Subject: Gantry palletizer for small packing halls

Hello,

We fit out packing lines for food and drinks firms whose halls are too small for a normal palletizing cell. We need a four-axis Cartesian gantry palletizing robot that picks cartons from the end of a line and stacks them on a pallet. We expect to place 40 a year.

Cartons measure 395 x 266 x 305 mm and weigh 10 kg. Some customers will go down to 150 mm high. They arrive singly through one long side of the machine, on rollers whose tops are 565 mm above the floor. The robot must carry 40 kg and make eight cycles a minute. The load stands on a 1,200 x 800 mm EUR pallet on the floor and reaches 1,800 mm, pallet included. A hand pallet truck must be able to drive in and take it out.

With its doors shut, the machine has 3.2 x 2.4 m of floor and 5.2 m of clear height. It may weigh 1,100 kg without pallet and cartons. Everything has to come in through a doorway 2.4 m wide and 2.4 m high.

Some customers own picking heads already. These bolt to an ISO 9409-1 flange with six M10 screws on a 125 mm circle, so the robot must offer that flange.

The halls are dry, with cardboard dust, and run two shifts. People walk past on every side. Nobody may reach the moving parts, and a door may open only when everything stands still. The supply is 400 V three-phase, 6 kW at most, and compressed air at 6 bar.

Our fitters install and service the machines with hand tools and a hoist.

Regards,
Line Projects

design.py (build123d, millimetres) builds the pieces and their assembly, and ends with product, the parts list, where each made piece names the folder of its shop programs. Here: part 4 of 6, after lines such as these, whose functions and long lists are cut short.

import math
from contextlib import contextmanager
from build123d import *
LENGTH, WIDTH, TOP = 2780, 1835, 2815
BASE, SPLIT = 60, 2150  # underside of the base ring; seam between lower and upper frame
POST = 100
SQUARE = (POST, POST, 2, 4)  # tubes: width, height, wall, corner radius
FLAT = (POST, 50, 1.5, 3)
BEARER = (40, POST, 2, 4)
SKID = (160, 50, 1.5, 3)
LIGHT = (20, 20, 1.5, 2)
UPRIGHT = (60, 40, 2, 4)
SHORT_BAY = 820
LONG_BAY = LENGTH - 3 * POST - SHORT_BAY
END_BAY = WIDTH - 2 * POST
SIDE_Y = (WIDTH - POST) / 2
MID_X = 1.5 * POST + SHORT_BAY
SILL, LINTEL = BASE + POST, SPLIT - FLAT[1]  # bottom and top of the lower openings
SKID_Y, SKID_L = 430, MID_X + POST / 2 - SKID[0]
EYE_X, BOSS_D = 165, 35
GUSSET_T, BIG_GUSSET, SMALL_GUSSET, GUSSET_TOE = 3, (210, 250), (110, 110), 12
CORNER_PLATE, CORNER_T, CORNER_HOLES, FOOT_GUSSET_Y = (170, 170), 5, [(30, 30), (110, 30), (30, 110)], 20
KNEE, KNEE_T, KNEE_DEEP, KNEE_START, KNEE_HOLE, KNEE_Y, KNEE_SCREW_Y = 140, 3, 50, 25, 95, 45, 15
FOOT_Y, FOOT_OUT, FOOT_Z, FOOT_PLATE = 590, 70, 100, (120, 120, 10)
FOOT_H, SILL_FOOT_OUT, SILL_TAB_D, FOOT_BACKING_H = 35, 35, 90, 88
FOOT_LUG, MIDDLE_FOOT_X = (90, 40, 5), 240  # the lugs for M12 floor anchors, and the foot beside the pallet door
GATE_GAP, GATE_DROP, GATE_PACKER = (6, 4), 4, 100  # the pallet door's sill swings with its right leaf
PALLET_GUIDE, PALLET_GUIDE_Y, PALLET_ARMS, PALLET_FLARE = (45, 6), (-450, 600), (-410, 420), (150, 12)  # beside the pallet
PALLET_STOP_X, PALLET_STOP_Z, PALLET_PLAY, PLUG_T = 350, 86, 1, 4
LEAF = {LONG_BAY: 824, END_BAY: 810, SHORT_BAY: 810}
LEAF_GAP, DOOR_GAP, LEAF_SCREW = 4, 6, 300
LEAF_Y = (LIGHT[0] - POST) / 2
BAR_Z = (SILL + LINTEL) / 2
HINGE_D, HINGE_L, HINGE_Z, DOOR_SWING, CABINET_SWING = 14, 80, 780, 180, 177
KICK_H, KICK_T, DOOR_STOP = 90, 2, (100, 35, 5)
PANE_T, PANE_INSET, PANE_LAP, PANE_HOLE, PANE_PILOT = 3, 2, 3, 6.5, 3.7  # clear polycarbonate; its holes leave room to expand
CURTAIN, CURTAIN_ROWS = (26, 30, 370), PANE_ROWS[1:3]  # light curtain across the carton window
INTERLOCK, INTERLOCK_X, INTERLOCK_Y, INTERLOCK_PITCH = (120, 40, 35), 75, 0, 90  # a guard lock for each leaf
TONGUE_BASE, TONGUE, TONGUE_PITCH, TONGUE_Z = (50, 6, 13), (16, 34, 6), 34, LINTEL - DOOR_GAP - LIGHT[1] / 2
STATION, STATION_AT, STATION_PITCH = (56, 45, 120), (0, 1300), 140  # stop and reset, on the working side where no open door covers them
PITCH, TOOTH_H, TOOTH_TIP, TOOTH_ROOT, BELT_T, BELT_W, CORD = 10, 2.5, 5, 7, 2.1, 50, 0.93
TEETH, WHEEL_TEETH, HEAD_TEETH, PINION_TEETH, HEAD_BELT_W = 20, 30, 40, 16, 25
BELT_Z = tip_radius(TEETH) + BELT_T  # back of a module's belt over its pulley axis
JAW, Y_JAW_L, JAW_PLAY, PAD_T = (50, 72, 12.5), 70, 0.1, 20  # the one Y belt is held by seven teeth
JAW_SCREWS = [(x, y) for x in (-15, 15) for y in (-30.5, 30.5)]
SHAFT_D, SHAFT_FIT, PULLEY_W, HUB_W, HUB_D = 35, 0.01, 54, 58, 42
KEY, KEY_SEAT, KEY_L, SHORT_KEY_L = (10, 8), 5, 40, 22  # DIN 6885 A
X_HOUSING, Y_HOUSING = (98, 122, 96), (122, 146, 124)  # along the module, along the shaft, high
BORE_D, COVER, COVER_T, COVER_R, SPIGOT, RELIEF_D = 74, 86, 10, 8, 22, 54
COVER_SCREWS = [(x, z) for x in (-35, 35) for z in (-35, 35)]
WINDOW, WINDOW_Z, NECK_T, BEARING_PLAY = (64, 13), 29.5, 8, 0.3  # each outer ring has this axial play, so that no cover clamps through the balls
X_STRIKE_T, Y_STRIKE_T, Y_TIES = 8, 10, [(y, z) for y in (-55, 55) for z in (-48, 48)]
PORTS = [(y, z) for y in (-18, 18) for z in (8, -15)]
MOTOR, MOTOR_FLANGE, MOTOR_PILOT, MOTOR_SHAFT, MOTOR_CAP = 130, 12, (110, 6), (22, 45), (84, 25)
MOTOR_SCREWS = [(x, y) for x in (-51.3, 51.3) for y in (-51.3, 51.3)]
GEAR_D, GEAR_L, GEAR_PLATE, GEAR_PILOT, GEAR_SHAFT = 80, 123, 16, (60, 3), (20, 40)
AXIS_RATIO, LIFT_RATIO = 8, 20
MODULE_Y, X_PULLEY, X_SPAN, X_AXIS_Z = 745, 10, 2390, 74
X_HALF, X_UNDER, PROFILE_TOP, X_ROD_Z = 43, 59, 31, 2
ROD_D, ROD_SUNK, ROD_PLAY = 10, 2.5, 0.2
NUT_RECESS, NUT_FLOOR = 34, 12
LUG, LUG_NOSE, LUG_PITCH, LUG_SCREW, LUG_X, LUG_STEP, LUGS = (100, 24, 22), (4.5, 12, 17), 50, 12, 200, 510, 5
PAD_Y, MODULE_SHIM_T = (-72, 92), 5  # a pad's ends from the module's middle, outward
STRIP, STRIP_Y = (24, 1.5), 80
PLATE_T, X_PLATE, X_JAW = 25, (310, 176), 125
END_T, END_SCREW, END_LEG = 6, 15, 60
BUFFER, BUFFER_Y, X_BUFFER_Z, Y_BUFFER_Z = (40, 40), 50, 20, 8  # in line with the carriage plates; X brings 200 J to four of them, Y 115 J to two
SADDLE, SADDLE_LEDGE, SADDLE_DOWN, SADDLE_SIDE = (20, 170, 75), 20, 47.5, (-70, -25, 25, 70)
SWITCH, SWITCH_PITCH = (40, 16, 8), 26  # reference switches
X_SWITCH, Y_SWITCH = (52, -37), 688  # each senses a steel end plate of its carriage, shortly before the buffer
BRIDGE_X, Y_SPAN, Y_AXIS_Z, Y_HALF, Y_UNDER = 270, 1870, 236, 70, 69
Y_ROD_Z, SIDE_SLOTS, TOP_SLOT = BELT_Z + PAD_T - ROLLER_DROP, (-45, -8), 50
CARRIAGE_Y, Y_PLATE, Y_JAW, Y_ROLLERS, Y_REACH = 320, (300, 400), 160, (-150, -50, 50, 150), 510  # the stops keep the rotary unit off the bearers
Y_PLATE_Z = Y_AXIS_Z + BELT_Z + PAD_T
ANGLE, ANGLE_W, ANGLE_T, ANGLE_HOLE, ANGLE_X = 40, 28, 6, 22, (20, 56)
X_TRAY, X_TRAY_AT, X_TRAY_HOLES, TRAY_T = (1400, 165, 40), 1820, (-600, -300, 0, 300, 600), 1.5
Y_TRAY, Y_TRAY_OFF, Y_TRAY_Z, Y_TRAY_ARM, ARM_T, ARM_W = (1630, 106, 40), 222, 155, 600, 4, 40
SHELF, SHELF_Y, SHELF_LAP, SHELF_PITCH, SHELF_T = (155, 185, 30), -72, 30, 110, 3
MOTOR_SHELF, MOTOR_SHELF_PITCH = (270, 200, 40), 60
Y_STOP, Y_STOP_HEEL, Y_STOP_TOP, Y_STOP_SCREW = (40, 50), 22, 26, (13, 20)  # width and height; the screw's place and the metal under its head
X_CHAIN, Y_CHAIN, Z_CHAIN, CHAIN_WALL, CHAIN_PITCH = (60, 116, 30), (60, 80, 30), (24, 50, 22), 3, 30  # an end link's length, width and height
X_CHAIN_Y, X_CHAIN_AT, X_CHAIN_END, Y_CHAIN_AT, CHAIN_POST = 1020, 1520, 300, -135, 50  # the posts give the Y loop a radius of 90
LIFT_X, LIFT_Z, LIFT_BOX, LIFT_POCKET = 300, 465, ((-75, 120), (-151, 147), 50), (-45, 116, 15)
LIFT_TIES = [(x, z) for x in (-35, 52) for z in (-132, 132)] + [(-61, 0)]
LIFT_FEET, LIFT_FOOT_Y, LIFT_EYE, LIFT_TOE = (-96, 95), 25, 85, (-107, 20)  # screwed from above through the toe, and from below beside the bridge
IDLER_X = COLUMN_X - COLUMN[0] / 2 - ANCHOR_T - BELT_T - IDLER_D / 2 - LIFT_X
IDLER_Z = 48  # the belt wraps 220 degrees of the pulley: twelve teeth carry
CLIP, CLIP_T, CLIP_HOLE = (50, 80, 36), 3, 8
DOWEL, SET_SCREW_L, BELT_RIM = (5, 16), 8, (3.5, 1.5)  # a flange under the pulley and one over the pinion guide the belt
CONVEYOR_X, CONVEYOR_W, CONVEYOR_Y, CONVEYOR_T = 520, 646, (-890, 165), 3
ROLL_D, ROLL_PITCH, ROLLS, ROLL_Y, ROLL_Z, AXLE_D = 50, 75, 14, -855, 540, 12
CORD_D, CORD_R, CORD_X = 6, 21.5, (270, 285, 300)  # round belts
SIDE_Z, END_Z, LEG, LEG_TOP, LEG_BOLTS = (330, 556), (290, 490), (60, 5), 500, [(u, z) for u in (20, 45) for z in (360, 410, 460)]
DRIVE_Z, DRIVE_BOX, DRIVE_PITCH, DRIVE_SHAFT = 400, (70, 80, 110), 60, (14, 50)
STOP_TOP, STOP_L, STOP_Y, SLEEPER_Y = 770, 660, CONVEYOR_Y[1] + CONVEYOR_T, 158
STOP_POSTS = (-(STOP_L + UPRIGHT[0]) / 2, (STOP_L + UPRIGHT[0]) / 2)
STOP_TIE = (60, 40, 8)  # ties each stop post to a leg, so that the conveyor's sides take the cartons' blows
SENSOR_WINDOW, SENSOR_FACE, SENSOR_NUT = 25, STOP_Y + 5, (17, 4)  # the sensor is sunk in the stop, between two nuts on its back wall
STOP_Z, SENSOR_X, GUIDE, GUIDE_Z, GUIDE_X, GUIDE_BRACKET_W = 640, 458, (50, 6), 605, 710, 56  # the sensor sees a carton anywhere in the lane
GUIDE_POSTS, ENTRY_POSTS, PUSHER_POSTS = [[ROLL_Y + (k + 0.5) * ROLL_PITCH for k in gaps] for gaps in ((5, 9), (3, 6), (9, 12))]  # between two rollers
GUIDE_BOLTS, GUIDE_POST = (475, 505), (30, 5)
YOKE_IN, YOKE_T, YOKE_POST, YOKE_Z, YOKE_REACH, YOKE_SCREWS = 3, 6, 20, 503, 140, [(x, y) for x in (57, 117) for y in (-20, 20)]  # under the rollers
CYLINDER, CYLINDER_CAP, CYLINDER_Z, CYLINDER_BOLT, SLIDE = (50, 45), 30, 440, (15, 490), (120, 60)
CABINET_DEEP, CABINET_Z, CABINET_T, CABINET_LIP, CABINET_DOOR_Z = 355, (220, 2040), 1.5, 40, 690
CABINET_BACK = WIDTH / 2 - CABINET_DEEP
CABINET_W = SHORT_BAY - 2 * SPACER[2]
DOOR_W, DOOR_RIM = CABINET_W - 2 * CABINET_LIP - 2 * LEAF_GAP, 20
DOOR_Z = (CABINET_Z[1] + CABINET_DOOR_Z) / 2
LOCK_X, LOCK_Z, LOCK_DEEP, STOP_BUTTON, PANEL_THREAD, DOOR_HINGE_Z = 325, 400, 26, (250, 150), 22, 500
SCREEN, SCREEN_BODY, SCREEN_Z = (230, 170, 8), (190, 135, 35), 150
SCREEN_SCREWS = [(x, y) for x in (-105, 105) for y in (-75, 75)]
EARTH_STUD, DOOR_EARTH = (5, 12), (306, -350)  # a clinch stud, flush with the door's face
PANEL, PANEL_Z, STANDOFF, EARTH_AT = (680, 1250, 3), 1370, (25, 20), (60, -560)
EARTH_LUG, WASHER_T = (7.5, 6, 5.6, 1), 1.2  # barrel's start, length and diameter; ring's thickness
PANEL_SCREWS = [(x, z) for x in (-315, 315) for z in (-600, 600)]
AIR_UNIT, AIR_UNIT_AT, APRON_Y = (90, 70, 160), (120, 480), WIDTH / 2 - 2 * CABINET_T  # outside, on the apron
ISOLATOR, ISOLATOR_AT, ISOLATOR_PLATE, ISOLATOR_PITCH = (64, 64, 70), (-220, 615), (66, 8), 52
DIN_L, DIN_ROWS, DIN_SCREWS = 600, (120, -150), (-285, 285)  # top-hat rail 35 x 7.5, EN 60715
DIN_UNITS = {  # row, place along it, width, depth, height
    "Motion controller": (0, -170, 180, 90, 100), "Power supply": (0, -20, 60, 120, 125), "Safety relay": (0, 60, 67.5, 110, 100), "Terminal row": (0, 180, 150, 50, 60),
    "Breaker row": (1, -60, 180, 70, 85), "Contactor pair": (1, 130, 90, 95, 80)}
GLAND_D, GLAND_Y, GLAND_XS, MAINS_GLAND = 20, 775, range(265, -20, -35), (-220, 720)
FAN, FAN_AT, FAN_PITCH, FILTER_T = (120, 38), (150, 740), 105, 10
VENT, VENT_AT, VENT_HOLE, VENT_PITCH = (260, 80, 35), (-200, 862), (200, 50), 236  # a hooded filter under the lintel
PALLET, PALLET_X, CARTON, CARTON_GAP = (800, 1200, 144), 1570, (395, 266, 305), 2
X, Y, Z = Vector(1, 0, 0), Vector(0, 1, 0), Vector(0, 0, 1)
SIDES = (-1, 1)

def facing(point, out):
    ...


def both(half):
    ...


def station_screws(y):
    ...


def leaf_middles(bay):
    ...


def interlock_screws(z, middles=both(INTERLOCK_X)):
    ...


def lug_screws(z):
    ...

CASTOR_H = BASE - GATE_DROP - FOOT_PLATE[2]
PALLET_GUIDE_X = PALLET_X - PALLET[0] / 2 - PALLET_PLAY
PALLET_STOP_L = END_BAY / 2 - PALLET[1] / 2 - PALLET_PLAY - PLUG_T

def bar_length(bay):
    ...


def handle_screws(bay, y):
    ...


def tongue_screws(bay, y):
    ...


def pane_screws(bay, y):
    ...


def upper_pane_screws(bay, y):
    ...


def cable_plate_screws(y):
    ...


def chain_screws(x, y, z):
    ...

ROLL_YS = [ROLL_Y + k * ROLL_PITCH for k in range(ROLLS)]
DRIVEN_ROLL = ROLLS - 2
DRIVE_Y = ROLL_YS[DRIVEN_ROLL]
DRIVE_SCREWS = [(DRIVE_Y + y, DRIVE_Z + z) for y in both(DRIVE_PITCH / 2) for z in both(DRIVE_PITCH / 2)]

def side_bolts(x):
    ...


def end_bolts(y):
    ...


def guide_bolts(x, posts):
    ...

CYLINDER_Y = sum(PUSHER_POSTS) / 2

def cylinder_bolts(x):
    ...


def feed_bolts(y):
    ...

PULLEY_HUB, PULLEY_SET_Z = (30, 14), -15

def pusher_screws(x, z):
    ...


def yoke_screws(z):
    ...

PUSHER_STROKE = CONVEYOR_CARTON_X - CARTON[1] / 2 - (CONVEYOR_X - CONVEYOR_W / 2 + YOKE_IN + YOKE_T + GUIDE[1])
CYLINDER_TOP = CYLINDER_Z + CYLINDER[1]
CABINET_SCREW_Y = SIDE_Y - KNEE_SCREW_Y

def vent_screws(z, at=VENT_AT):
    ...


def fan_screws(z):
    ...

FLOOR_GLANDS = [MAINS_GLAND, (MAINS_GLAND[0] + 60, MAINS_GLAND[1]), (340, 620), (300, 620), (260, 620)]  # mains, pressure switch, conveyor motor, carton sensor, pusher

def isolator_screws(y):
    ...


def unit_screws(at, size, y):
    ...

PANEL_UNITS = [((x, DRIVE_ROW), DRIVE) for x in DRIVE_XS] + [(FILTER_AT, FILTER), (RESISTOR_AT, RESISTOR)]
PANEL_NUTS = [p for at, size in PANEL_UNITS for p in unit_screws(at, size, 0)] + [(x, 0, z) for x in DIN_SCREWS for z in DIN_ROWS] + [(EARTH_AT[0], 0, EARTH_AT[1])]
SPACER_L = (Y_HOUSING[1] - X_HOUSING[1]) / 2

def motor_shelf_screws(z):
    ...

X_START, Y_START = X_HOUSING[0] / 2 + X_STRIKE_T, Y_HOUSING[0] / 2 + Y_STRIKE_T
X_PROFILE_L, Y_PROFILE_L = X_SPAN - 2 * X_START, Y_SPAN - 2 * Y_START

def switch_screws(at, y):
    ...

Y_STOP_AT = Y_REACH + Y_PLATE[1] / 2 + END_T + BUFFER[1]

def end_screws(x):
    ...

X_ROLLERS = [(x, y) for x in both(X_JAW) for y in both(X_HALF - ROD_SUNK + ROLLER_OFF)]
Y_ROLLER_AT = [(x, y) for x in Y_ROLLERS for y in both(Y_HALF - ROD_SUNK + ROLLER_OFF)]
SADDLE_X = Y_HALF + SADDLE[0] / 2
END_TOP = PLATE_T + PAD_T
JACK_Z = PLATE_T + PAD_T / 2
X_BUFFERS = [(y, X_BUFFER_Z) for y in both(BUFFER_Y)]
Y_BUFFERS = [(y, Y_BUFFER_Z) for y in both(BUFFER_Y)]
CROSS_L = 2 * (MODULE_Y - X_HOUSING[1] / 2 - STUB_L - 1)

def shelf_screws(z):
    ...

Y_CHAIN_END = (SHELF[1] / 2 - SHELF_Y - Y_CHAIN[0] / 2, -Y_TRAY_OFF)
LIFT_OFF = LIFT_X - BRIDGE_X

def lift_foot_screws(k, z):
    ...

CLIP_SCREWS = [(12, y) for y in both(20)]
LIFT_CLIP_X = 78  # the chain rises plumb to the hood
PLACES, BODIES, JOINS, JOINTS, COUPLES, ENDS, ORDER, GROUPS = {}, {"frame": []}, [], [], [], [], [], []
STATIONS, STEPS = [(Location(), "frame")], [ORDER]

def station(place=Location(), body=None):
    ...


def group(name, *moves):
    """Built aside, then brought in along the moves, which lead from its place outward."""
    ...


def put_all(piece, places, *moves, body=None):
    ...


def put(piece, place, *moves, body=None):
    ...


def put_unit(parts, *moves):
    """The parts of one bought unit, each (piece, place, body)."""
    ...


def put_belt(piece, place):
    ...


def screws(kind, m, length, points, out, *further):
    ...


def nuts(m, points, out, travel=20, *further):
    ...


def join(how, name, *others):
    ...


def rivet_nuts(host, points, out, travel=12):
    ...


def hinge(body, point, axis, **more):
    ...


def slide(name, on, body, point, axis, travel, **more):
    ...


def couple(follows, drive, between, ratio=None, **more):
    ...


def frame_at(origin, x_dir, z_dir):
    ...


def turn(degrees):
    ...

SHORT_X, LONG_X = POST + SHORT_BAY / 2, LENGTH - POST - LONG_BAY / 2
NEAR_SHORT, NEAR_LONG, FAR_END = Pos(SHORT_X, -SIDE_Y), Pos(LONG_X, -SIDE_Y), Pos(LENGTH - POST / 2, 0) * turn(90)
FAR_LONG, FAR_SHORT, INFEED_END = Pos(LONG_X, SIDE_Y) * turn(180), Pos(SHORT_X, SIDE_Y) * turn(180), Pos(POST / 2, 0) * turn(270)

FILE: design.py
OPENINGS = [  # place, width, name, its posts at -x and +x
    (NEAR_SHORT, SHORT_BAY, "Short", 0, 1), (NEAR_LONG, LONG_BAY, "Long", 1, 2), (FAR_END, END_BAY, "End", 2, 3),
    (FAR_LONG, LONG_BAY, "Long", 3, 4), (FAR_SHORT, SHORT_BAY, "Short", 4, 5), (INFEED_END, END_BAY, "End", 5, 0)]
POSTS = [Pos(POST / 2, -SIDE_Y), Pos(MID_X, -SIDE_Y), Pos(LENGTH - POST / 2, -SIDE_Y) * turn(90),
         Pos(LENGTH - POST / 2, SIDE_Y) * turn(180), Pos(MID_X, SIDE_Y) * turn(180), Pos(POST / 2, SIDE_Y) * turn(270)]
CORNERS = {k: POSTS[k] * Pos(POST / 2, POST / 2, SPLIT) for k in (0, 2, 3, 5)}  # where the two frames are bolted together
ALONG_X, ALONG_Y = frame_at((0, 0, 0), Y, X), frame_at((0, 0, 0), Z, Y)  # a round piece's z laid along x or y
FRAME = {}  # the tubes that take rivet nuts and plugs
DOORS, FEET = {1: "pallet door", 5: "infeed door"}, {0: [MIDDLE_FOOT_X], 2: both(FOOT_Y), 5: both(FOOT_Y)}
PALLET_STOPS = [frame_at((PALLET_X + x, END_BAY / 2, PALLET_STOP_Z), X, -Y) for x in both(PALLET_STOP_X)]
MM_TO_TURN = 360 / (TEETH * PITCH)


def build_leaf(bay, s=0):
    """A welded leaf about x = 0, y = 0: a guard, or a door whose free edge lies toward s * x. Gives its stiles at -x and +x, and its bars."""
    size, x = "Long" if bay == LONG_BAY else "Short", (LEAF[bay] - LIGHT[0]) / 2
    stiles = [put("Door stile", Pos(-x, 0, SILL + DOOR_GAP))]
    bars = [put(f"{size} bar" if s else f"{size} guard rail", Pos(0, 0, SILL + DOOR_GAP + LIGHT[1] / 2), Y * 40),
            put(f"{size} lock bar" if s else f"{size} guard rail", Pos(0, 0, TONGUE_Z) * Rot(0, 180 * (s >= 0), 0), Y * 40),
            put(f"{size} handle bar" if s < 0 else f"{size} bar", Pos(0, 0, BAR_Z), Y * 40)]
    stiles.append(put("Door stile", Pos(x, 0, SILL + DOOR_GAP), X * 40))
    for name in stiles:
        join("weld", name, *bars)
    if s < 0:
        join("weld", put("Handle plate", frame_at((-bar_length(bay) / 2, 0, BAR_Z + LIGHT[1] / 2), X, -Y), Y * 40), bars[2], stiles[0])
    if bay == SHORT_BAY:
        join("weld", put("Kick plate", Pos(0, -LIGHT[0] / 2 + 3, SILL + DOOR_GAP + LIGHT[1]), Y * 40), bars[0], *stiles)
    return stiles, bars


def fit_pane(bay, *moves):
    face = LIGHT[0] / 2 + PANE_T
    put({LONG_BAY: "Long pane", END_BAY: "Short pane", SHORT_BAY: "Infeed pane"}[bay], Pos(0, LIGHT[0] / 2), *moves)
    points = pane_screws(bay, face)
    if bay == SHORT_BAY:
        for s, piece in zip(SIDES, ("Curtain sender", "Curtain receiver")):
            put(piece, Pos(s * (LEAF[bay] - LIGHT[0]) / 2, face, BAR_Z + sum(CURTAIN_ROWS) / 2) * Rot(0, 90 + 90 * s, 0), Y * 40)
        points = [(x, y + 3 * (z - BAR_Z in CURTAIN_ROWS), z) for x, y, z in points]
    put_all("Pane screw", [facing(p, Y) for p in points], Y * 15)


STOP_FACE = LEAF_Y + LIGHT[0] / 2 + PANE_T


def build_gate(bar):
    """The sill under the pallet door hangs on the right leaf and rolls aside with it, which leaves the floor clear for a pallet truck."""
    low, top = BASE - GATE_DROP, SILL - GATE_DROP
    packers = put_all("Gate packer", [Pos(leaf_middles(LONG_BAY)[1] + x, LEAF_Y, top) for x in both(LEAF_SCREW)], Z * -30)
    sill = put("Gate sill", Pos((GATE_GAP[0] - GATE_GAP[1]) / 2, 0, low + POST / 2), Z * -50)
    for packer in packers:
        join("weld", packer, bar, sill)
    join("weld", sill, put("Door stop", Pos(DOOR_STOP[0] / 2 + LIGHT[0], STOP_FACE, top), Z * 50), put("Sill tab", Pos(0, -POST / 2 - SILL_FOOT_OUT, CASTOR_H), Z * -30))

def hang(body, swing, point, s, fixed, moving):
    """Two weld-on hinges on an outer face that looks toward -y; the door lies toward s * x."""
    for z in point[2]:
        place = Pos(point[0], point[1] - HINGE_D / 2, z) * Rot(0, 90 - 90 * s, 0)
        pin, socket = put_unit([("Door hinge pin", place, None), ("Door hinge socket", place, body)], Y * -40)
        join("weld", pin, fixed)
        join("weld", socket, moving)
    hinge(body, (point[0], point[1] - HINGE_D / 2, z), Z * -s, range=[0, swing])


def build_lower_frame():
    cross = put("Cross skid", Pos(SKID_L + SKID[0] / 2, 0, BASE - SKID[1] / 2) * turn(90))
    skids = put_all("Skid", [Pos(SKID_L / 2, y, BASE - SKID[1] / 2) for y in both(SKID_Y)], Z * 100)
    tie = put("Base tie", Pos(MID_X, 0, BASE + POST / 2) * turn(90), Z * 150)
    posts = {k: put("Middle post", POSTS[k] * Pos(0, 0, BASE), Z * 200) for k in (1, 4)}
    join("weld", cross, *skids, tie)
    join("weld", tie, *posts.values())
    rails = {k: put(f"{OPENINGS[k][2]} base rail", OPENINGS[k][0] * Pos(0, 0, BASE + POST / 2), Z * 2200) for k in (0, 3, 4)}
    posts |= {k: put("Corner post" if k else "Button post", POSTS[k] * Pos(0, 0, BASE), Z * 200) for k in (0, 2, 3, 5)}
    rails |= {k: put("End base rail", OPENINGS[k][0] * Pos(0, 0, BASE + POST / 2), Z * 2200) for k in (2, 5)}
    join("weld", rails[5], *skids)
    sleeper = put("Sleeper", Pos(SHORT_X, SLEEPER_Y, SILL - FLAT[1] / 2), Z * 2200)
    join("weld", sleeper, tie, rails[5])
    for k, rail in rails.items():
        place, bay, _, left, right = OPENINGS[k]
        join("weld", rail, posts[left], posts[right])
        with station(place):
            for x in FEET.get(k, ()):
                backing = put("Foot backing", Pos(x, POST / 2, BASE + POST / 2) * turn(90), Z * 2200)
                join("weld", backing, rail, put("Foot plate", Pos(x, POST / 2, FOOT_Z) * turn(90), Z * 2200))
            if bay != SHORT_BAY:
                join("weld", rail, put("Door stop", Pos(0, STOP_FACE, SILL), Z * 2200))
    arms = put_all("Pallet guide arm", [Pos(MID_X + POST / 2, y, PALLET_STOP_Z) * ALONG_X for y in PALLET_ARMS], Z * 2200)
    guide = put("Pallet guide", Pos(PALLET_GUIDE_X, 0, PALLET_STOP_Z), Z * 2200)
    for arm in arms:
        join("weld", arm, tie, guide)
    FRAME["pallet stops"] = put_all("Pallet stop", PALLET_STOPS, Z * 2200)
    join("weld", rails[3], *FRAME["pallet stops"])
    legs = {}
    for k, (s, y) in enumerate(((-1, 0), (1, 0), (1, 1), (-1, 1))):
        leg = legs[s, y] = put("Conveyor leg", Pos(CONVEYOR_X + s * CONVEYOR_W / 2, CONVEYOR_Y[y], SILL) * turn(90 * k), Z * 2200)
        join("weld", leg, sleeper if y else rails[0])
    uprights = FRAME["stop posts"] = put_all("Stop post", [Pos(CONVEYOR_X + x, STOP_Y + UPRIGHT[1] / 2, SILL) for x in STOP_POSTS], Z * 2200)
    join("weld", sleeper, *uprights)
    for s, upright in zip(SIDES, uprights):
        corner = (CONVEYOR_X + s * STOP_L / 2, CONVEYOR_Y[1], LEG_TOP - STOP_TIE[2] * (s < 0))
        join("weld", put("Stop tie", frame_at(corner, X * -s, Z * -s), Z * 2200), upright, legs[s, 1])
    join("weld", put("Carton stop", frame_at((CONVEYOR_X, STOP_Y + UPRIGHT[1] / 2, STOP_Z), X, -Y), Z * 2200), *uprights)
    for k, (place, bay, size, left, right) in enumerate(OPENINGS):
        with station(place):
            lintel = put(f"{size} middle rail", Pos(0, 0, LINTEL + FLAT[1] / 2), Z * 100)
            join("weld", lintel, posts[left], posts[right])
            FRAME[k] = {-1: posts[left], 1: posts[right], SILL: rails.get(k), LINTEL: lintel}
            if k in (2, 3):
                join("weld", lintel, put("Door stop", Pos(0, STOP_FACE, LINTEL) * Rot(0, 180, 0), Y * -100))
    for k, corner in CORNERS.items():
        join("weld", put("Corner plate", corner * Pos(0, 0, -CORNER_T), Z * 50), FRAME[k][LINTEL], FRAME[(k - 1) % 6][LINTEL])
    for k, name in DOORS.items():
        place, bay, _, left, right = OPENINGS[k]
        with station(place):
            for x, s, post in zip(leaf_middles(bay), (1, -1), (posts[left], posts[right])):
                body = f"{name} {'left' if s > 0 else 'right'}"
                with group("door leaf", Y * -120), station(body=body):
                    with station(Pos(x, LEAF_Y)):
                        stiles, FRAME[body] = build_leaf(bay, s)
                    if k == 1 and s < 0:
                        build_gate(FRAME[body][0])
                hang(body, DOOR_SWING, (-s * (bay - LEAF_GAP) / 2, -POST / 2, [BAR_Z + z for z in both(HINGE_Z)]), s, post, stiles[s < 0])


def fit_door(k):
    bay, tongues = OPENINGS[k][1], {}
    for x, s in zip(leaf_middles(bay), (1, -1)):
        body = f"{DOORS[k]} {'left' if s > 0 else 'right'}"
        with station(Pos(x, LEAF_Y), body):
            if s < 0:
                with station(Pos(0, 0, BAR_Z)):
                    put("Handle", Pos(handle_screws(bay, -LIGHT[0] / 2)[0]), Y * -50)
                    screws("Screw", 6, 12, handle_screws(bay, LIGHT[2] - LIGHT[0] / 2), Y, Y * 20)
            fit_pane(bay, Z * 15, Y * 95, X * -x, Z * 2200)
            with station(Pos(0, 0, TONGUE_Z) * Rot(0, 180 * (s > 0), 0)):
                rivet_nuts(FRAME[body][1], tongue_screws(bay, LIGHT[0] / 2), Y)
                tongues[body] = put("Interlock tongue", Pos(INTERLOCK_X - abs(x), LIGHT[0] / 2), Y * 40)
                screws("Button screw", 5, 16, tongue_screws(bay, LIGHT[0] / 2 + TONGUE_BASE[1]), Y)
    rivet_nuts(FRAME[k][LINTEL], interlock_screws(LINTEL), -Z, 215)
    locks = put_all("Door interlock", [Pos(x, 0, LINTEL) for x in both(INTERLOCK_X)], Y * 150)
    ENDS.extend({"joint": body, "at": 0, "between": [tongue, lock]} for (body, tongue), lock in zip(tongues.items(), locks))
    screws("Screw", 5, 45, interlock_screws(LINTEL - INTERLOCK[2]), -Z)


def fit_lower_frame():
    for post, place in zip(FRAME["pallet stops"], PALLET_STOPS):
        join("press", post, put("Tube plug", place * Pos(0, 0, PALLET_STOP_L), Y * -100))
    with station(POSTS[0]):
        rivet_nuts(FRAME[0][-1], station_screws(-POST / 2), -Y)
        put("Stop station", Pos(STATION_AT[0], -POST / 2, STATION_AT[1]), Y * -50)
        screws("Screw", 5, 16, station_screws(-POST / 2 - 3), -Y)
    for k, (place, bay, *_) in enumerate(OPENINGS):
        with station(place):
            for x in FEET.get(k, ()):
                put("Levelling foot", Pos(x, POST / 2 + FOOT_OUT) * turn(180 * (x < FOOT_Y)), Z * -200)
                put("Nut M16", Pos(x, POST / 2 + FOOT_OUT, FOOT_Z + FOOT_PLATE[2]), Z * 100)
            if k in DOORS:
                fit_door(k)
            if k == 1:
                with station(Pos(0, -POST / 2 - SILL_FOOT_OUT), "pallet door right"):
                    put("Sill castor", Location(), Z * -70)
                    nuts(10, [(0, 0, BASE - GATE_DROP)], Z)
            for x, z, angle in ((-1, SILL, 0), (-1, LINTEL, 90), (1, LINTEL, 180), (1, SILL, 270)):
                if k or z == LINTEL:
                    rivet_nuts(FRAME[k][x], [(x * bay / 2, KNEE_SCREW_Y, z + KNEE_HOLE * (1 if z == SILL else -1))], X * -x, 215)
                if k != 4 and (k or z == LINTEL):
                    if FRAME[k][z]:
                        rivet_nuts(FRAME[k][z], [(x * (bay / 2 - KNEE_HOLE), KNEE_SCREW_Y, z)], Z if z == SILL else -Z, 215)
                    with station(Pos(x * bay / 2, KNEE_Y, z) * Rot(0, angle, 0)):
                        put("Knee bracket", Location(), Vector(1, 0, 1) * 100)
                        if FRAME[k][z] or x > 0:  # the swinging sill passes under the brackets, which are bolted only to their posts there
                            screws("Bolt", 5, 16, [(KNEE_HOLE, KNEE_SCREW_Y - KNEE_Y, KNEE_T)], Z, Z * 200)
                        if FRAME[k][z] or x < 0:
                            screws("Bolt", 5, 16, [(KNEE_T, KNEE_SCREW_Y - KNEE_Y, KNEE_HOLE)], X, X * 200)


def fit_guards():
    for k in (0, 2, 3):
        place, bay, *_ = OPENINGS[k]
        for x in leaf_middles(bay):
            with station(place * Pos(x, LEAF_Y)):
                for z, out in ((SILL, Z), (LINTEL, -Z)):
                    rivet_nuts(FRAME[k][z], [(u, 0, z) for u in both(LEAF_SCREW)], out)
                with group("guard", Y * -100):
                    build_leaf(bay)
                    fit_pane(bay, Y * 40)
                for z, out in ((SILL, Z), (LINTEL, -Z)):
                    put_all("Spacer", [frame_at((u, 0, z), X, out) for u in both(LEAF_SCREW)], Y * -40)
                    screws("Screw", 5, 20, [Vector(u, 0, z) + out * (DOOR_GAP + LIGHT[2]) for u in both(LEAF_SCREW)], out, out * 400)


def close_upper_frame():
    for k, (place, bay, size, *_) in enumerate(OPENINGS):
        with station(place):
            if k == 4:  # over the cabinet, where the cables come out
                face = FOOT_GUSSET_Y - GUSSET_T / 2
                put("Cable plate", Pos(0, face), Y * -100)
                screws("Bolt", 5, 12, cable_plate_screws(face - KICK_T), -Y)
                nuts(5, cable_plate_screws(face + GUSSET_T), Y, 200, X * 1200)  # in through the infeed end, which is closed last
            else:
                put(f"{size} upper pane", Pos(0, -POST / 2), Y * -50)
                put_all("Pane screw", [facing(p, -Y) for p in upper_pane_screws(bay, -POST / 2 - PANE_T)], Y * -15)


PUSHER = []


def build_conveyor():
    half, t = CONVEYOR_W / 2, CONVEYOR_T
    for x, post in zip(STOP_POSTS, FRAME["stop posts"]):
        join("press", post, put("Tube plug", Pos(x, CONVEYOR_Y[1] + t + UPRIGHT[1] / 2, STOP_TOP), Z * 300))
    put("Conveyor side", Pos(-half), Y * -10, Z * 900)
    screws("Bolt", 6, 10, side_bolts(-half - t), -X)
    with station(Pos(-half)):
        PUSHER.extend(put_unit([("Pusher cylinder", Location(), None), ("Pusher slide", Location(), "pusher")], X * 8, Z * 600))
        screws("Bolt", 6, 16, cylinder_bolts(-t), -X)
        with station(Pos(YOKE_IN), "pusher"):
            put("Pusher yoke", Location(), Z * 600)
            screws("Button screw", 6, 16, yoke_screws(YOKE_Z + YOKE_T), Z)
        slide("pusher", "frame", "pusher", (CYLINDER_CAP + SLIDE[0] / 2, CYLINDER_Y, CYLINDER_TOP), X, [0, PUSHER_STROKE])
        ENDS.extend({"joint": "pusher", "at": end, "between": list(PUSHER)} for end in (0, PUSHER_STROKE))
    tubes = []
    for k, y in enumerate(ROLL_YS):
        place, body = Pos(0, y, ROLL_Z) * ALONG_X, f"roller {k + 1}"
        tubes.append(put_unit([("Roller tube", place, body), ("Roller axle", place, None)], X * 8, Z * 600)[0])
        screws("Bolt", 8, 16, [(-half - t, y, ROLL_Z)], -X)
        hinge(body, (0, y, ROLL_Z), -X)
    for k in range(ROLLS - 1):
        belt = put_belt("Roller belt", Pos(CORD_X[k % 2], ROLL_YS[k], ROLL_Z) * ALONG_X)
        near, far = (k + 1, k) if k < DRIVEN_ROLL else (k, k + 1)
        couple(f"roller {far + 1}", f"roller {near + 1}", [tubes[far], tubes[near]], belt=belt)
    with group("conveyor drive", X * 4, Y * -10, X * 46, Z * 900, Y * 200), station(Pos(half)):
        put("Conveyor drive side", Location())
        place = Pos(t, DRIVE_Y, DRIVE_Z)
        put_unit([("Conveyor motor", place, None), ("Conveyor motor shaft", place, "conveyor")], X * 100)
        screws("Bolt", 6, 12, [(0, y, z) for y, z in DRIVE_SCREWS], -X)
        with station(frame_at((CORD_X[2] - half, DRIVE_Y, DRIVE_Z), -Z, X), "conveyor"):
            pulley = put("Conveyor pulley", Location(), Z * -60)
            screws("Set screw", 5, SET_SCREW_L, [(0, DRIVE_SHAFT[0] / 2 + SET_SCREW_L, PULLEY_SET_Z)], Y)
    screws("Bolt", 6, 10, side_bolts(half + t), X, X * 20, Z * 900)
    screws("Bolt", 8, 16, [(half + t, y, ROLL_Z) for y in ROLL_YS], X)
    screws("Bolt", 6, 16, cylinder_bolts(half + t), X)
    hinge("conveyor", (half, DRIVE_Y, DRIVE_Z), -X)
    belt = put_belt("Conveyor belt", frame_at((CORD_X[2], DRIVE_Y, DRIVE_Z), Z, X))  # hung on its roller before the drive side came, and now slipped over the pulley
    couple(f"roller {DRIVEN_ROLL + 1}", "conveyor", [tubes[DRIVEN_ROLL], pulley], belt=belt)
    with group("conveyor end", Y * -100):
        put("Conveyor end", Pos(0, CONVEYOR_Y[0]))
        screws("Bolt", 8, 16, feed_bolts(CONVEYOR_Y[0] - t), -Y)
        nuts(8, feed_bolts(CONVEYOR_Y[0]), Y)
    screws("Bolt", 6, 10, end_bolts(CONVEYOR_Y[0] - t), -Y)
    put("Conveyor end", Pos(0, CONVEYOR_Y[1]) * turn(180), Z * -110, Y * 1)
    screws("Bolt", 6, 10, end_bolts(CONVEYOR_Y[1] + t), Y)
    put_all("Guide post", [Pos(-half - t, y) for y in ENTRY_POSTS], X * -50)
    screws("Bolt", 6, 16, guide_bolts(-half - t - GUIDE_POST[1], ENTRY_POSTS), -X)
    nuts(6, guide_bolts(-half, ENTRY_POSTS), X)
    put("Entry guide", Pos(-half - t, 0, GUIDE_Z), Z * 300)
    screws("Countersunk screw", 6, 20, [(GUIDE[1] - half - t, y, GUIDE_Z) for y in ENTRY_POSTS], X)
    nuts(6, [(-half - t - GUIDE_POST[1], y, GUIDE_Z) for y in ENTRY_POSTS], -X)
    with station(Pos(YOKE_IN + YOKE_T - half, 0, GUIDE_Z), "pusher"):
        put("Pusher plate", Location(), Z * 300)
        screws("Countersunk screw", 6, 12, pusher_screws(GUIDE[1], 0), X)
    put_all("Guide bracket", [Pos(half + t, y) for y in GUIDE_POSTS], Z * 300)
    screws("Bolt", 6, 16, guide_bolts(half + t + ARM_T, GUIDE_POSTS), X)
    nuts(6, guide_bolts(half, GUIDE_POSTS), -X, 100, Z * -300)
    put("Carton guide", Pos(GUIDE_X - CONVEYOR_X, 0, GUIDE_Z) * Rot(0, 180, 0), X * -60, Z * 300)
    screws("Countersunk screw", 6, 20, [(GUIDE_X - CONVEYOR_X - GUIDE[1], y, GUIDE_Z) for y in GUIDE_POSTS], -X)
    nuts(6, [(GUIDE_X - CONVEYOR_X + ARM_T, y, GUIDE_Z) for y in GUIDE_POSTS], X)
    with station(Pos(SENSOR_X - CONVEYOR_X, 0, STOP_Z) * ALONG_Y):
        back = STOP_Y + UPRIGHT[1]
        with group("carton sensor", Z * -80):
            put("Carton sensor", Pos(0, 0, SENSOR_FACE))
            put("Sensor nut", Pos(0, 0, back - UPRIGHT[2] - SENSOR_NUT[1]), Z * 40)
        put("Sensor nut", Pos(0, 0, back), Z * 40)


PANEL_Y = CABINET_BACK + CABINET_T + STANDOFF[1] + PANEL[2]


def build_cabinet():
    t, middle, front = CABINET_T, sum(CABINET_Z) / 2, WIDTH / 2
    floor = put("Cabinet floor", Pos(0, 0, CABINET_Z[0]))
    sides = [put("Cabinet side", Pos(-s * CABINET_W / 2, front, middle) * Rot(0, 90 - 90 * s, 0), Z * 50) for s in (1, -1)]
    with group("cabinet back", Y * -50):
        back = put("Cabinet back", Pos(0, CABINET_BACK))
        join("weld", back, *put_all("Panel standoff", [facing((x, CABINET_BACK + t, PANEL_Z + z), Y) for x, z in PANEL_SCREWS], Y * 50))
    apron = put("Cabinet apron", Pos(0, APRON_Y), Y * 50)
    seal = FRAME["seal"] = put("Sealing frame", Pos(0, front + 0.5 - LOCK_DEEP, DOOR_Z), Y * 50)
    roof = put("Cabinet roof", Pos(0, 0, CABINET_Z[1]), Z * 50)
    for side in sides:
        join("weld", side, floor, back, apron, roof)
    join("weld", seal, *sides, apron, roof)
    put("Roof vent", Pos(*VENT_AT, CABINET_Z[1] + t), Z * 50)
    screws("Screw", 4, 12, vent_screws(CABINET_Z[1]), -Z)
    for points, z, out in (([(x, GLAND_Y) for x in GLAND_XS], CABINET_Z[1] + t, Z), (FLOOR_GLANDS, CABINET_Z[0] - t, -Z)):
        put_all("Cable gland", [frame_at((x, y, z), X, out) for x, y in points], out * 30)
        put_all("Gland nut", [frame_at(Vector(x, y, z) - out * t, X, -out) for x, y in points], out * -700, X * -50)
    put("Cabinet fan", Pos(*FAN_AT, CABINET_Z[0]), Z * 600, Y * 300)
    put("Fan filter", Pos(*FAN_AT, CABINET_Z[0] - t), Z * -30)
    screws("Screw", 4, 20, fan_screws(CABINET_Z[0] - t - FILTER_T), -Z)
    put("Isolator", Pos(ISOLATOR_AT[0], APRON_Y - t, ISOLATOR_AT[1]), Y * -40, Z * 300, Y * 200)
    put("Isolator handle", Pos(ISOLATOR_AT[0], APRON_Y, ISOLATOR_AT[1]), Y * 50)
    screws("Screw", 4, 20, isolator_screws(APRON_Y + ISOLATOR_PLATE[1]), Y)
    rivet_nuts(apron, unit_screws(AIR_UNIT_AT, AIR_UNIT, APRON_Y), Y)
    put("Air unit", Pos(AIR_UNIT_AT[0], APRON_Y, AIR_UNIT_AT[1]), Y * 50)
    screws("Screw", 5, 16, unit_screws(AIR_UNIT_AT, AIR_UNIT, APRON_Y + 3), Y)
    return sides


def earth_lug(*further):
    """A lug and its washer on bare metal at z = 0; gives the point where they are clamped."""
    put("Earth lug", Location(), Z * 20, *further)
    put("Spring washer", Pos(0, 0, EARTH_LUG[3]), Z * 20, *further)
    return [(0, 0, EARTH_LUG[3] + WASHER_T)]


def equip_cabinet(sides):
    t, front = CABINET_T, WIDTH / 2
    for s in SIDES:
        for z, way in ((SILL + KNEE_HOLE, Z), (LINTEL - KNEE_HOLE, -Z)):
            point = (s * (CABINET_W / 2 - t), CABINET_SCREW_Y, z)
            put("Spacer", frame_at((s * CABINET_W / 2, CABINET_SCREW_Y, z), Y, X * s), Y * 100)
            if s > 0 and z < BAR_Z:
                with station(frame_at(point, Z, -X)):  # earths the cabinet and the frame
                    screws("Bolt", 5, 20, earth_lug(Z * 100, X * 700), Z, Z * 100, X * 700)
            else:
                screws("Bolt", 5, 20, [point], X * -s, X * -s * 100, way * 700)
    with station(Pos(0, PANEL_Y, PANEL_Z)):
        with group("mounting panel", Y * 400):
            rivet_nuts(put("Mounting panel", Location()), PANEL_NUTS, Y)
            for piece, (at, size) in zip(["Servo drive"] * 4 + ["Conveyor inverter", "Mains filter", "Braking resistor"], PANEL_UNITS):
                put(piece, Pos(at[0], 0, at[1]), Y * 50)
                screws("Screw", 5, 16, unit_screws(at, size, 3), Y)
            rails = put_all("DIN rail", [Pos(0, 0, z) for z in DIN_ROWS], Y * 50)
            for piece, (row, x, *_) in DIN_UNITS.items():
                join("clamp", put(piece, Pos(x, 0, DIN_ROWS[row]), X * DIN_L), rails[row])
            screws("Screw", 5, 12, [(x, 1, z) for x in DIN_SCREWS for z in DIN_ROWS], Y)
            with station(frame_at(PANEL_NUTS[-1], Z, Y)):
                screws("Bolt", 5, 12, earth_lug(), Z)
        screws("Screw", 6, 12, [(x, 0, z) for x, z in PANEL_SCREWS], Y)
    with station(Pos(0, front, DOOR_Z) * turn(180)):
        with group("cabinet door", Y * -100), station(body="cabinet door"):
            door = put("Cabinet door", turn(180))
            with station(frame_at((-DOOR_EARTH[0], t, DOOR_EARTH[1]), Z, Y)):
                join("press", door, put("Earth stud", Pos(0, 0, -t), Z * -20))
                nuts(5, earth_lug(), Z)
            for z, body in zip(both(LOCK_Z), ("cabinet lock lower", "cabinet lock upper")):
                place = frame_at((LOCK_X, 0, z), -Z, -Y)
                put_unit([("Cabinet lock", place, None), ("Lock spindle", place, body)], Y * -40)
                put("Panel nut", frame_at((LOCK_X, t, z), X, Y), Y * 30)
                hinge(body, (LOCK_X, 0, z), -Y, range=[0, 90])
                with station(place, body):
                    put("Lock tongue", Location(), Z * -40)
                    screws("Bolt", 6, 12, [(0, 0, -LOCK_DEEP - 3)], -Z)
            put("Stop button", facing((STOP_BUTTON[0], 0, STOP_BUTTON[1]), -Y), Y * -60)
            put("Panel nut", frame_at((STOP_BUTTON[0], t, STOP_BUTTON[1]), X, Y), Y * 45)
            put("Touch panel", frame_at((0, 0, SCREEN_Z), X, -Y), Y * -60)
            screws("Screw", 4, 6, [(x, t, SCREEN_Z + z) for x, z in SCREEN_SCREWS], Y)
        hang("cabinet door", CABINET_SWING, (-(DOOR_W + LEAF_GAP) / 2, 0, both(DOOR_HINGE_Z)), 1, sides[1], door)
    gasket = put("Door gasket", Pos(0, front + 0.5 - LOCK_DEEP + t, DOOR_Z), Y * 60)
    STEPS[-1][-1]["aside"] = {name: [0, 300, 0] for body, names in BODIES.items() if body.startswith("cabinet") for name in names}  # after the welding, with the door open
    join("glue", FRAME["seal"], gasket)
    ENDS.append({"joint": "cabinet door", "at": 0, "between": [door, gasket]})


def build_upper_frame():
    posts, rails = [put("Upper post", POSTS[0] * Pos(0, 0, SPLIT))], []
    for k, (place, bay, size, left, right) in enumerate(OPENINGS):
        rails.append(put(f"{size} upper rail", place * Pos(0, 0, SPLIT + FLAT[1] / 2), Z * 700))
        if right:
            posts.append(put("Upper post", POSTS[right] * Pos(0, 0, SPLIT), Z * 100))
        join("weld", rails[k], posts[left], posts[right])
    for k, corner in CORNERS.items():
        join("weld", put("Corner plate", corner, Z * -50), rails[k], rails[k - 1])
    z = TOP - POST / 2
    sides = [put("Long beam", Pos(LENGTH / 2, s * SIDE_Y, z) * Rot(90 + 90 * s, 0, 0), Z * 150) for s in SIDES]
    FRAME["far beam"] = sides[1]
    ends = [put("End beam", place * Pos(0, 0, z), Z * 150) for place in (FAR_END, INFEED_END)]
    for beam, under, s in zip(sides, (posts[:3], posts[3:]), SIDES):
        join("weld", beam, *ends, *under)
        join("weld", beam, *put_all("Eye boss", [Pos(x, s * SIDE_Y, TOP) for x in (EYE_X, LENGTH - EYE_X)], Z * 120))
        bearer = put("Bearer", Pos(LENGTH / 2, s * (MODULE_Y + PAD_Y[0] + 4 + BEARER[0] / 2), z), Z * 150)
        join("weld", bearer, *ends)
        for pad in put_all("Module pad", [Pos(LUG_X + k * LUG_STEP, s * MODULE_Y, TOP) * turn(90 - 90 * s) for k in range(LUGS)], Z * 50):
            join("weld", pad, beam, bearer)
    for k, (place, bay, size, left, right) in enumerate(OPENINGS):
        with station(place):
            for s, post in ((1, posts[left]), (-1, posts[right])):
                if k in (1, 2, 3):
                    corner = (-s * bay / 2, -POST / 2 + SQUARE[3] + GUSSET_T * (s < 0), TOP - POST)
                    join("weld", put("Large gusset", frame_at(corner, X * s, Y * s), Y * -50), post, (sides[0], ends[0], sides[1])[k - 1])
                else:
                    corner = (-s * bay / 2, FOOT_GUSSET_Y + s * GUSSET_T / 2, SPLIT + FLAT[1])
                    join("weld", put("Small gusset", frame_at(corner, X * s, Y * -s), Y * -100), post, rails[k])
                    corner = (-s * bay / 2, FOOT_GUSSET_Y - s * GUSSET_T / 2, TOP - POST)
                    join("weld", put("Small gusset", frame_at(corner, X * s, Y * s), Y * -100), post, {0: sides[0], 4: sides[1], 5: ends[1]}[k])


def bearings(size, places, move, inner, outer):
    return [put_unit([(f"{size} bearing inner", place, inner), (f"{size} bearing outer", place, outer)], move * way) for place, way in places]


def build_pulley_set(shaft, body, spacers=False, flipped=False):
    """Shaft, key, pulley and bearings about y; the key points up."""
    place = frame_at((0, 0, 0), Z, -Y if flipped else Y)
    name = put(shaft, place, body=body)
    put("Key", place * Pos(SHAFT_D / 2 - KEY_SEAT), Z * 20, body=body)
    pulley = put("Belt pulley", Location(), Y * 160, body=body)
    seat_y = HUB_W / 2 + SPACER_L * spacers
    for s in SIDES if spacers else ():
        put("Pulley spacer", facing((0, s * HUB_W / 2, 0), Y * s), Y * s * 60, body=body)
    for inner, _ in bearings("Shaft", [(facing((0, s * seat_y, 0), Y * s), s) for s in SIDES], Y * 80, body, None):
        join("press", inner, name)
    return name, pulley


def fit_gearbox(axis, gearbox, body, long=30):
    """The gearbox's face lies on z = 0 and its key toward -x."""
    rotor_body = f"{axis} rotor"
    _, output, sun = put_unit([(f"{gearbox} gearbox", Location(), None), (f"{gearbox} gearbox output", Location(), body), (f"{gearbox} gearbox input", Location(), rotor_body)], Z * 60)
    screws("Screw", 6, long, [(x, y, COVER_T) for x, y in COVER_SCREWS], Z, Z * GEAR_L)
    return output, sun


def fit_motor(axis, motor, body, output, sun, ratio, socket=0):
    place = Pos(0, 0, GEAR_L) * turn(socket)
    stator, rotor = put_unit([(f"{motor} motor", place, None), (f"{motor} rotor", place, f"{axis} rotor")], Z * 60)
    screws("Screw", 8, 25, [(x, y, GEAR_L + MOTOR_FLANGE) for x, y in MOTOR_SCREWS], Z)
    join("clamp", sun, rotor)
    hinge(f"{axis} rotor", (0, 0, GEAR_L), Z)
    couple(f"{axis} rotor", body, [sun, output], ratio, unit=True)
    MOTORS[axis] = [stator, rotor]


MOTORS = {}


def build_module_end(axis, size, shaft, body, driven=False, through=False, flipped=False):
    """A strike plate and a housing with its pulley, on the end of a profile that lies toward +x."""
    strike = put(f"{axis} strike plate", Pos(size[0] / 2), X * -50)
    if axis == "Y":
        screws("Countersunk screw", 6, 25, [(size[0] / 2, y, z) for y, z in PORTS], -X)
    put(f"{axis} housing", Location(), X * -50)
    if axis == "Y":
        screws("Screw", 8, 130, [(-size[0] / 2, y, z) for y, z in Y_TIES], -X)
    else:
        screws("Screw", 6, 35, [(size[0] / 2 - NECK_T, y, z) for y, z in PORTS], -X, X * -size[0])
    with group("pulley set", Y * 200):
        name, pulley = build_pulley_set(shaft, body, axis == "Y", flipped)
    for s in SIDES:
        face = (0, s * size[1] / 2, 0)
        put("Open cover" if (driven and s > 0) or (through and s == (1 if flipped else -1)) else "Closed cover", frame_at(face, Z, Y * s), Y * s * 80)
        if not (driven and s > 0):
            screws("Screw", 6, 16, [(x, s * (size[1] / 2 - 6.5), z) for x, z in COVER_SCREWS], Y * s)
    if driven:
        with station(frame_at((0, size[1] / 2, 0), Z, Y)):
            fit_motor(axis, "Axis", body, *fit_gearbox(axis, "Axis", body), AXIS_RATIO, 180 * (axis == "X"))
    return strike, name, pulley


def build_carriage(axis, length, jaw, rollers, pads, buffers):
    """A plate on its rollers, with a belt jaw and an end plate at each end. Gives the jaws and the buffers at -x and +x."""
    put(f"{axis} carriage", Location())
    put_all("Track roller", [Pos(x, y) for x, y in rollers if y > 0], Z * -40)
    put_all("Eccentric roller", [Pos(x, y) for x, y in rollers if y < 0], Z * -40)
    put_all("Nut M12", [Pos(x, y, NUT_FLOOR) for x, y in rollers], Z * 30)
    jaws, tips = [], []
    for s in SIDES:
        with station(turn(90 - 90 * s)):
            put("Belt pad", Pos(jaw, 0, PLATE_T), Z * 30)
            if pads:
                put("Y belt pad", Pos(jaw, 0, -PAD_T), Z * -60)
            jaws.append(put("Y belt jaw" if pads else "Belt jaw", Pos(jaw, 0, -BELT_T - PAD_T * pads), Z * -60))
            screws("Screw", 5, 60 + PAD_T * pads, [(jaw + x, y, END_TOP) for x, y in JAW_SCREWS], Z)
            put(f"{axis} end plate", Pos(length / 2), X * 30)
            screws("Screw", 6, 16, end_screws(length / 2 + END_T), X)
            jack = 25 if pads else 16
            screws("Bolt", 6, jack, [(jaw + JAW[0] / 2 + jack, 0, JACK_Z)], X)  # tensions the belt
            tips.append(put_all("Buffer", [facing((length / 2 + END_T, y, z), X) for y, z in buffers], X * 20)[0])
    return jaws, tips


def build_x_module(s):
    side = "near" if s < 0 else "far"
    put("X profile", Pos(X_START))
    put_all("X rod", [Pos(X_START, y, X_ROD_Z) for y in both(X_HALF - ROD_SUNK)], X * X_SPAN)
    with group("X carriage", X * -450), station(Pos(BRIDGE_X - X_PULLEY, 0, BELT_Z), "bridge"):
        jaws, tips = build_carriage("X", X_PLATE[0], X_JAW, X_ROLLERS, False, X_BUFFERS)
        for angle in (0, 180):
            with station(turn(angle)):
                put("Bridge saddle", Pos(Y_HALF, 0, PLATE_T), Z * 50)
                screws("Screw", 8, 60, [(SADDLE_X, y, PLATE_T + SADDLE[2] - 30) for y in both(SADDLE_DOWN)], Z)
    first, shaft, pulley = build_module_end("X", X_HOUSING, "X shaft", "X pulley", s > 0, True, s < 0)
    with station(Pos(X_SPAN) * turn(180)):
        last, _, idler = build_module_end("X", X_HOUSING, "Short shaft", f"X idler {side}")
    belt = put_belt("X belt", Location())
    hinge(f"X idler {side}", (X_SPAN, 0, 0), Y)
    couple(f"X idler {side}", "X", [jaws[1], idler], MM_TO_TURN, belt=belt)
    couple("X pulley", "X", [jaws[0], pulley], MM_TO_TURN, belt=belt)
    if s > 0:
        put("Reference switch", Pos(X_START + X_SWITCH[0], X_HALF, X_SWITCH[1]), Y * 30)
        screws("Screw", 4, 12, [(x + X_START, y, z) for x, y, z in switch_screws(X_SWITCH, X_HALF + SWITCH[2] - 4.5)], Y, Y * 4, Z * -100)
        hinge("X pulley", (0, 0, 0), Y)
        slide("X", "frame", "bridge", (BRIDGE_X - X_PULLEY, -MODULE_Y, BELT_Z), X, list(X_RANGE))
        ENDS.extend({"joint": "X", "at": end, "between": [tip, plate]} for end, tip, plate in zip(X_RANGE, tips, (first, last)))
    return shaft


X_RANGE = [X_PULLEY + X_SPAN / 2 - BRIDGE_X + x for x in both((X_PROFILE_L - X_PLATE[0]) / 2 - END_T - BUFFER[1])]


def fit_x_modules():
    ends = []
    for s in SIDES:
        with station(Pos(X_PULLEY, s * MODULE_Y, TOP + X_AXIS_Z)):
            put_all("Module shim", [Pos(LUG_X + k * LUG_STEP - X_PULLEY, 0, -X_UNDER) for k in range(LUGS)], Z * 50)
            with group("X module", Y * s * 60, Z * 200):
                stub = build_x_module(s)
            for k in range(LUGS):
                x = LUG_X + k * LUG_STEP - X_PULLEY
                for angle in (0, 180):
                    with station(Pos(x, 0, -X_UNDER) * turn(angle)):
                        put("Clamping lug", Pos(0, X_HALF), Y * 60)
                        screws("Screw", 8, 35, [p for p in lug_screws(LUG[2]) if p[1] > 0], Z, Y * 60)
            with station(Pos(LUG_X - X_PULLEY, s * STRIP_Y, -X_UNDER - MODULE_SHIM_T)):
                put("Cover strip", Location(), Y * s * 40)
                screws("Button screw", 5, 10, [(k * LUG_STEP, 0, STRIP[1]) for k in range(LUGS)], Z, Y * s * 60)
        with station(Pos(X_PULLEY, 0, TOP + X_AXIS_Z) * ALONG_Y, "X pulley"):
            if s < 0:
                ends.append(put("Shaft coupling", Pos(0, 0, -CROSS_L / 2), Z * 80))
                cross = put("Cross shaft", Location(), Z * 80)
                ends.append(put("Shaft coupling", Pos(0, 0, CROSS_L / 2), Z * 80))
            join("clamp", ends[s > 0], cross, stub)


def build_idler(piece, place, body, spacer):
    """A wheel on two bearings and a fixed axle, about y."""
    put("Idler axle", ALONG_Y)
    wheel = put(piece, place, Y * 100, body=body)
    for _, outer in bearings("Idler", [(facing((0, s * PULLEY_W / 2, 0), Y * -s), s) for s in SIDES], Y * 60, None, body):
        join("press", outer, wheel)
    for s in SIDES:
        put(spacer, facing((0, s * PULLEY_W / 2, 0), Y * s), Y * s * 40)
    hinge(body, (0, 0, 0), Y)
    return wheel


LIFT = {}

def build_lift_drive():
    """About the drive pulley's axis, as it stands in the machine."""
    put("Lift housing back", Location())
    with group("pulley set", Y * -100):
        _, LIFT["pulley"] = build_pulley_set("Short shaft", "Z pulley")
    for s, name in zip(SIDES, ("Z idler lower", "Z idler upper")):
        with station(Pos(IDLER_X, 0, s * IDLER_Z)), group("idler", Y * -100):
            LIFT[name] = build_idler("Lift idler", ALONG_Y, name, "Idler shim")
    LIFT["loop"] = put_belt("Lift belt loop", Location())  # one belt with the run on the column; two pieces here
    put("Lift housing front", Location(), Y * -80)
    screws("Screw", 8, 60, [(x, 9 - LIFT_BOX[2], z) for x, z in LIFT_TIES], -Y)
    hinge("Z pulley", (0, 0, 0), Y)
    with station(frame_at((0, LIFT_BOX[2], 0), Z, Y)):
        fit_motor("Z", "Lift", "Z pulley", *fit_gearbox("Z", "Lift", "Z pulley", 25), LIFT_RATIO)
    with station(Pos(LIFT_CLIP_X, 0, LIFT_BOX[1][1]) * turn(180)):
        fit_clip(16, 1)


def fit_chain_end(piece, holes, t):
    """An end link on a sheet so thick, whose face lies on z = 0."""
    put(piece, Location(), Z * 20)
    screws("Button screw", 6, 14, [(x, y, CHAIN_WALL) for x, y, _ in holes], Z)
    nuts(6, [(x, y, -t) for x, y, _ in holes], -Z, 12)


def fit_clip(screw, s):
    """A clip, with an end link of the Z chain on side s of its upright."""
    put("Cable clip", Location(), Z * 30)
    screws("Screw", 8, screw, [(x, y, CLIP_T) for x, y in CLIP_SCREWS], Z)
    with station(frame_at((s * CLIP_T / 2 - 12, 0, CLIP[2] - Z_CHAIN[0] / 2), Z, X * s)):
        fit_chain_end("Z chain end", [(0, y, 0) for y in both(CLIP_HOLE)], CLIP_T)


def slot_nuts(points, out, along, travel, piece="Slot nut"):
    """Slid along their slots from the profile's end; those furthest in go first."""
    for p in sorted(points, key=lambda p: Vector(p).dot(along)):
        put(piece, frame_at(p, along, out), along * travel)


def build_bridge():
    """About the drive pulley: x runs toward the near end, y toward the pallet."""
    start, middle = Y_START, Y_SPAN / 2
    put("Bridge profile", Pos(start))
    put_all("Y rod", [Pos(start, y, Y_ROD_Z) for y in both(Y_HALF - ROD_SUNK)], X * Y_SPAN)
    for s in SIDES:
        xs = [middle + u * MODULE_Y + v for u in SIDES for v in SADDLE_SIDE] + [middle + x for x in both(Y_TRAY_ARM) if s < 0]
        slot_nuts([(x, s * Y_HALF, SIDE_SLOTS[0]) for x in xs], Y * s, X, Y_SPAN)
    for s in SIDES:
        slot_nuts([(middle + s * (Y_STOP_AT + Y_STOP_SCREW[0]), y, PROFILE_TOP) for y in both(TOP_SLOT)], Z, X, Y_SPAN)
        if s < 0:
            slot_nuts([(middle - Y_SWITCH + x, -TOP_SLOT, PROFILE_TOP) for x in both(SWITCH_PITCH / 2)], Z, X, Y_SPAN, "Switch nut")
    with group("Y carriage", X * -1000), station(Pos(middle - CARRIAGE_Y, 0, BELT_Z + PAD_T), "carriage"):
        jaws, tips = build_carriage("Y", Y_PLATE[1], Y_JAW, Y_ROLLER_AT, True, Y_BUFFERS)
        with group("lift drive", Z * 100), station(Pos(0, LIFT_OFF, LIFT_Z - Y_PLATE_Z) * turn(90)):
            build_lift_drive()
        screws("Screw", 8, 40, lift_foot_screws(0, PLATE_T + LIFT_TOE[1]), Z)
        screws("Screw", 8, 40, lift_foot_screws(1, 0), -Z)
        for y in ANGLE_X:
            with station(Pos(LIFT_BOX[2], y, PLATE_T)):
                put("Corner bracket", Location(), Vector(1, 0, 1) * 40)
                screws("Button screw", 8, 20, [(ANGLE_HOLE, 0, ANGLE_T)], Z)
                screws("Button screw", 8, 20, [(ANGLE_T, 0, ANGLE_HOLE)], X)
        put("Carriage shelf", Location(), Y * -80)
        screws("Screw", 6, 16, shelf_screws(-SHELF_T), -Z)
        with station(Pos(*Y_CHAIN_END)):
            put_all("Chain post", [Pos(p) for p in chain_screws(0, 0, 0)], Z * 30)
            screws("Button screw", 6, 14, chain_screws(0, 0, -SHELF_T), -Z)
            put("Y chain end", Pos(0, 0, CHAIN_POST), Z * 30)
            screws("Button screw", 6, 14, chain_screws(0, 0, CHAIN_POST + CHAIN_WALL), Z)
    for s in SIDES:
        with station(Pos(middle + s * Y_STOP_AT, 0, PROFILE_TOP) * turn(90 - 90 * s)):
            stops = put_all("Y stop", [Pos(0, y) for y in both(TOP_SLOT)], Z * 60)
            screws("Screw", 8, 30, [(Y_STOP_SCREW[0], y, Y_STOP_SCREW[1]) for y in both(TOP_SLOT)], Z, Z * 30)
        ENDS.append({"joint": "Y", "at": -s * Y_REACH - CARRIAGE_Y, "between": [tips[s > 0], stops[0]]})
    _, _, pulley = build_module_end("Y", Y_HOUSING, "Y shaft", "Y pulley", True)
    with station(Pos(Y_SPAN) * turn(180)):
        _, _, idler = build_module_end("Y", Y_HOUSING, "Y shaft", "Y idler")
    belt = put_belt("Y belt", Location())
    with group("motor shelf", Z * -80), station(Pos(0, 0, -Y_HOUSING[2] / 2)):
        put("Motor shelf", Location())
        with station(Pos(middle - X_CHAIN_Y, X_CHAIN_END, SHELF_T / 2 - MOTOR_SHELF[2]) * turn(90)):
            fit_chain_end("X chain end", chain_screws(0, 0, 0), SHELF_T)
    screws("Screw", 6, 16, motor_shelf_screws(-Y_HOUSING[2] / 2 - SHELF_T), -Z)
    with station(frame_at((middle - Y_SWITCH, -TOP_SLOT, PROFILE_TOP), X, -Y)):
        put("Reference switch", Location(), Y * 30)
        screws("Screw", 4, 14, switch_screws((0, 0), SWITCH[2] - 4.5), Y)
    hinge("Y pulley", (0, 0, 0), Y)
    hinge("Y idler", (Y_SPAN, 0, 0), Y)
    slide("Y", "bridge", "carriage", (middle - CARRIAGE_Y, 0, BELT_Z), -X, [-Y_REACH - CARRIAGE_Y, Y_REACH - CARRIAGE_Y], after={"C": -90})  # the head reaches the far side only crosswise
    couple("Y pulley", "Y", [jaws[0], pulley], -MM_TO_TURN, belt=belt)
    couple("Y idler", "Y", [jaws[1], idler], -MM_TO_TURN, belt=belt)


def fit_bridge():
    with station(Pos(BRIDGE_X, Y_SPAN / 2, TOP + Y_AXIS_Z) * turn(-90), "bridge"):
        with group("bridge", Z * 200):
            build_bridge()
        for s in SIDES:
            screws("Screw", 8, 30, [(Y_SPAN / 2 + u * MODULE_Y + v, s * (Y_HALF + SADDLE[0]), SIDE_SLOTS[0]) for u in SIDES for v in SADDLE_SIDE], Y * s)
        for x in both(Y_TRAY_ARM):
            with station(Pos(Y_SPAN / 2 + x, -Y_HALF, SIDE_SLOTS[0])):
                put("Tray arm", Location(), Y * -300)
                screws("Screw", 8, 14, [(0, -ARM_T, 0)], -Y)
        with station(Pos(Y_SPAN / 2, -Y_TRAY_OFF, Y_TRAY_Z - Y_AXIS_Z)):
            put("Y tray", Location(), Y * -200)
            holes = [Vector(x, y) for x in both(Y_TRAY_ARM) for y in both(Y_TRAY[1] / 2 - 14)]
            screws("Button screw", 6, 14, [p + Z * TRAY_T for p in holes], Z)
            nuts(6, [p - Z * ARM_T for p in holes], -Z, 12)
            with station(Pos(-Y_CHAIN_AT, 0, TRAY_T)):
                fit_chain_end("Y chain end", chain_screws(0, 0, 0), TRAY_T)
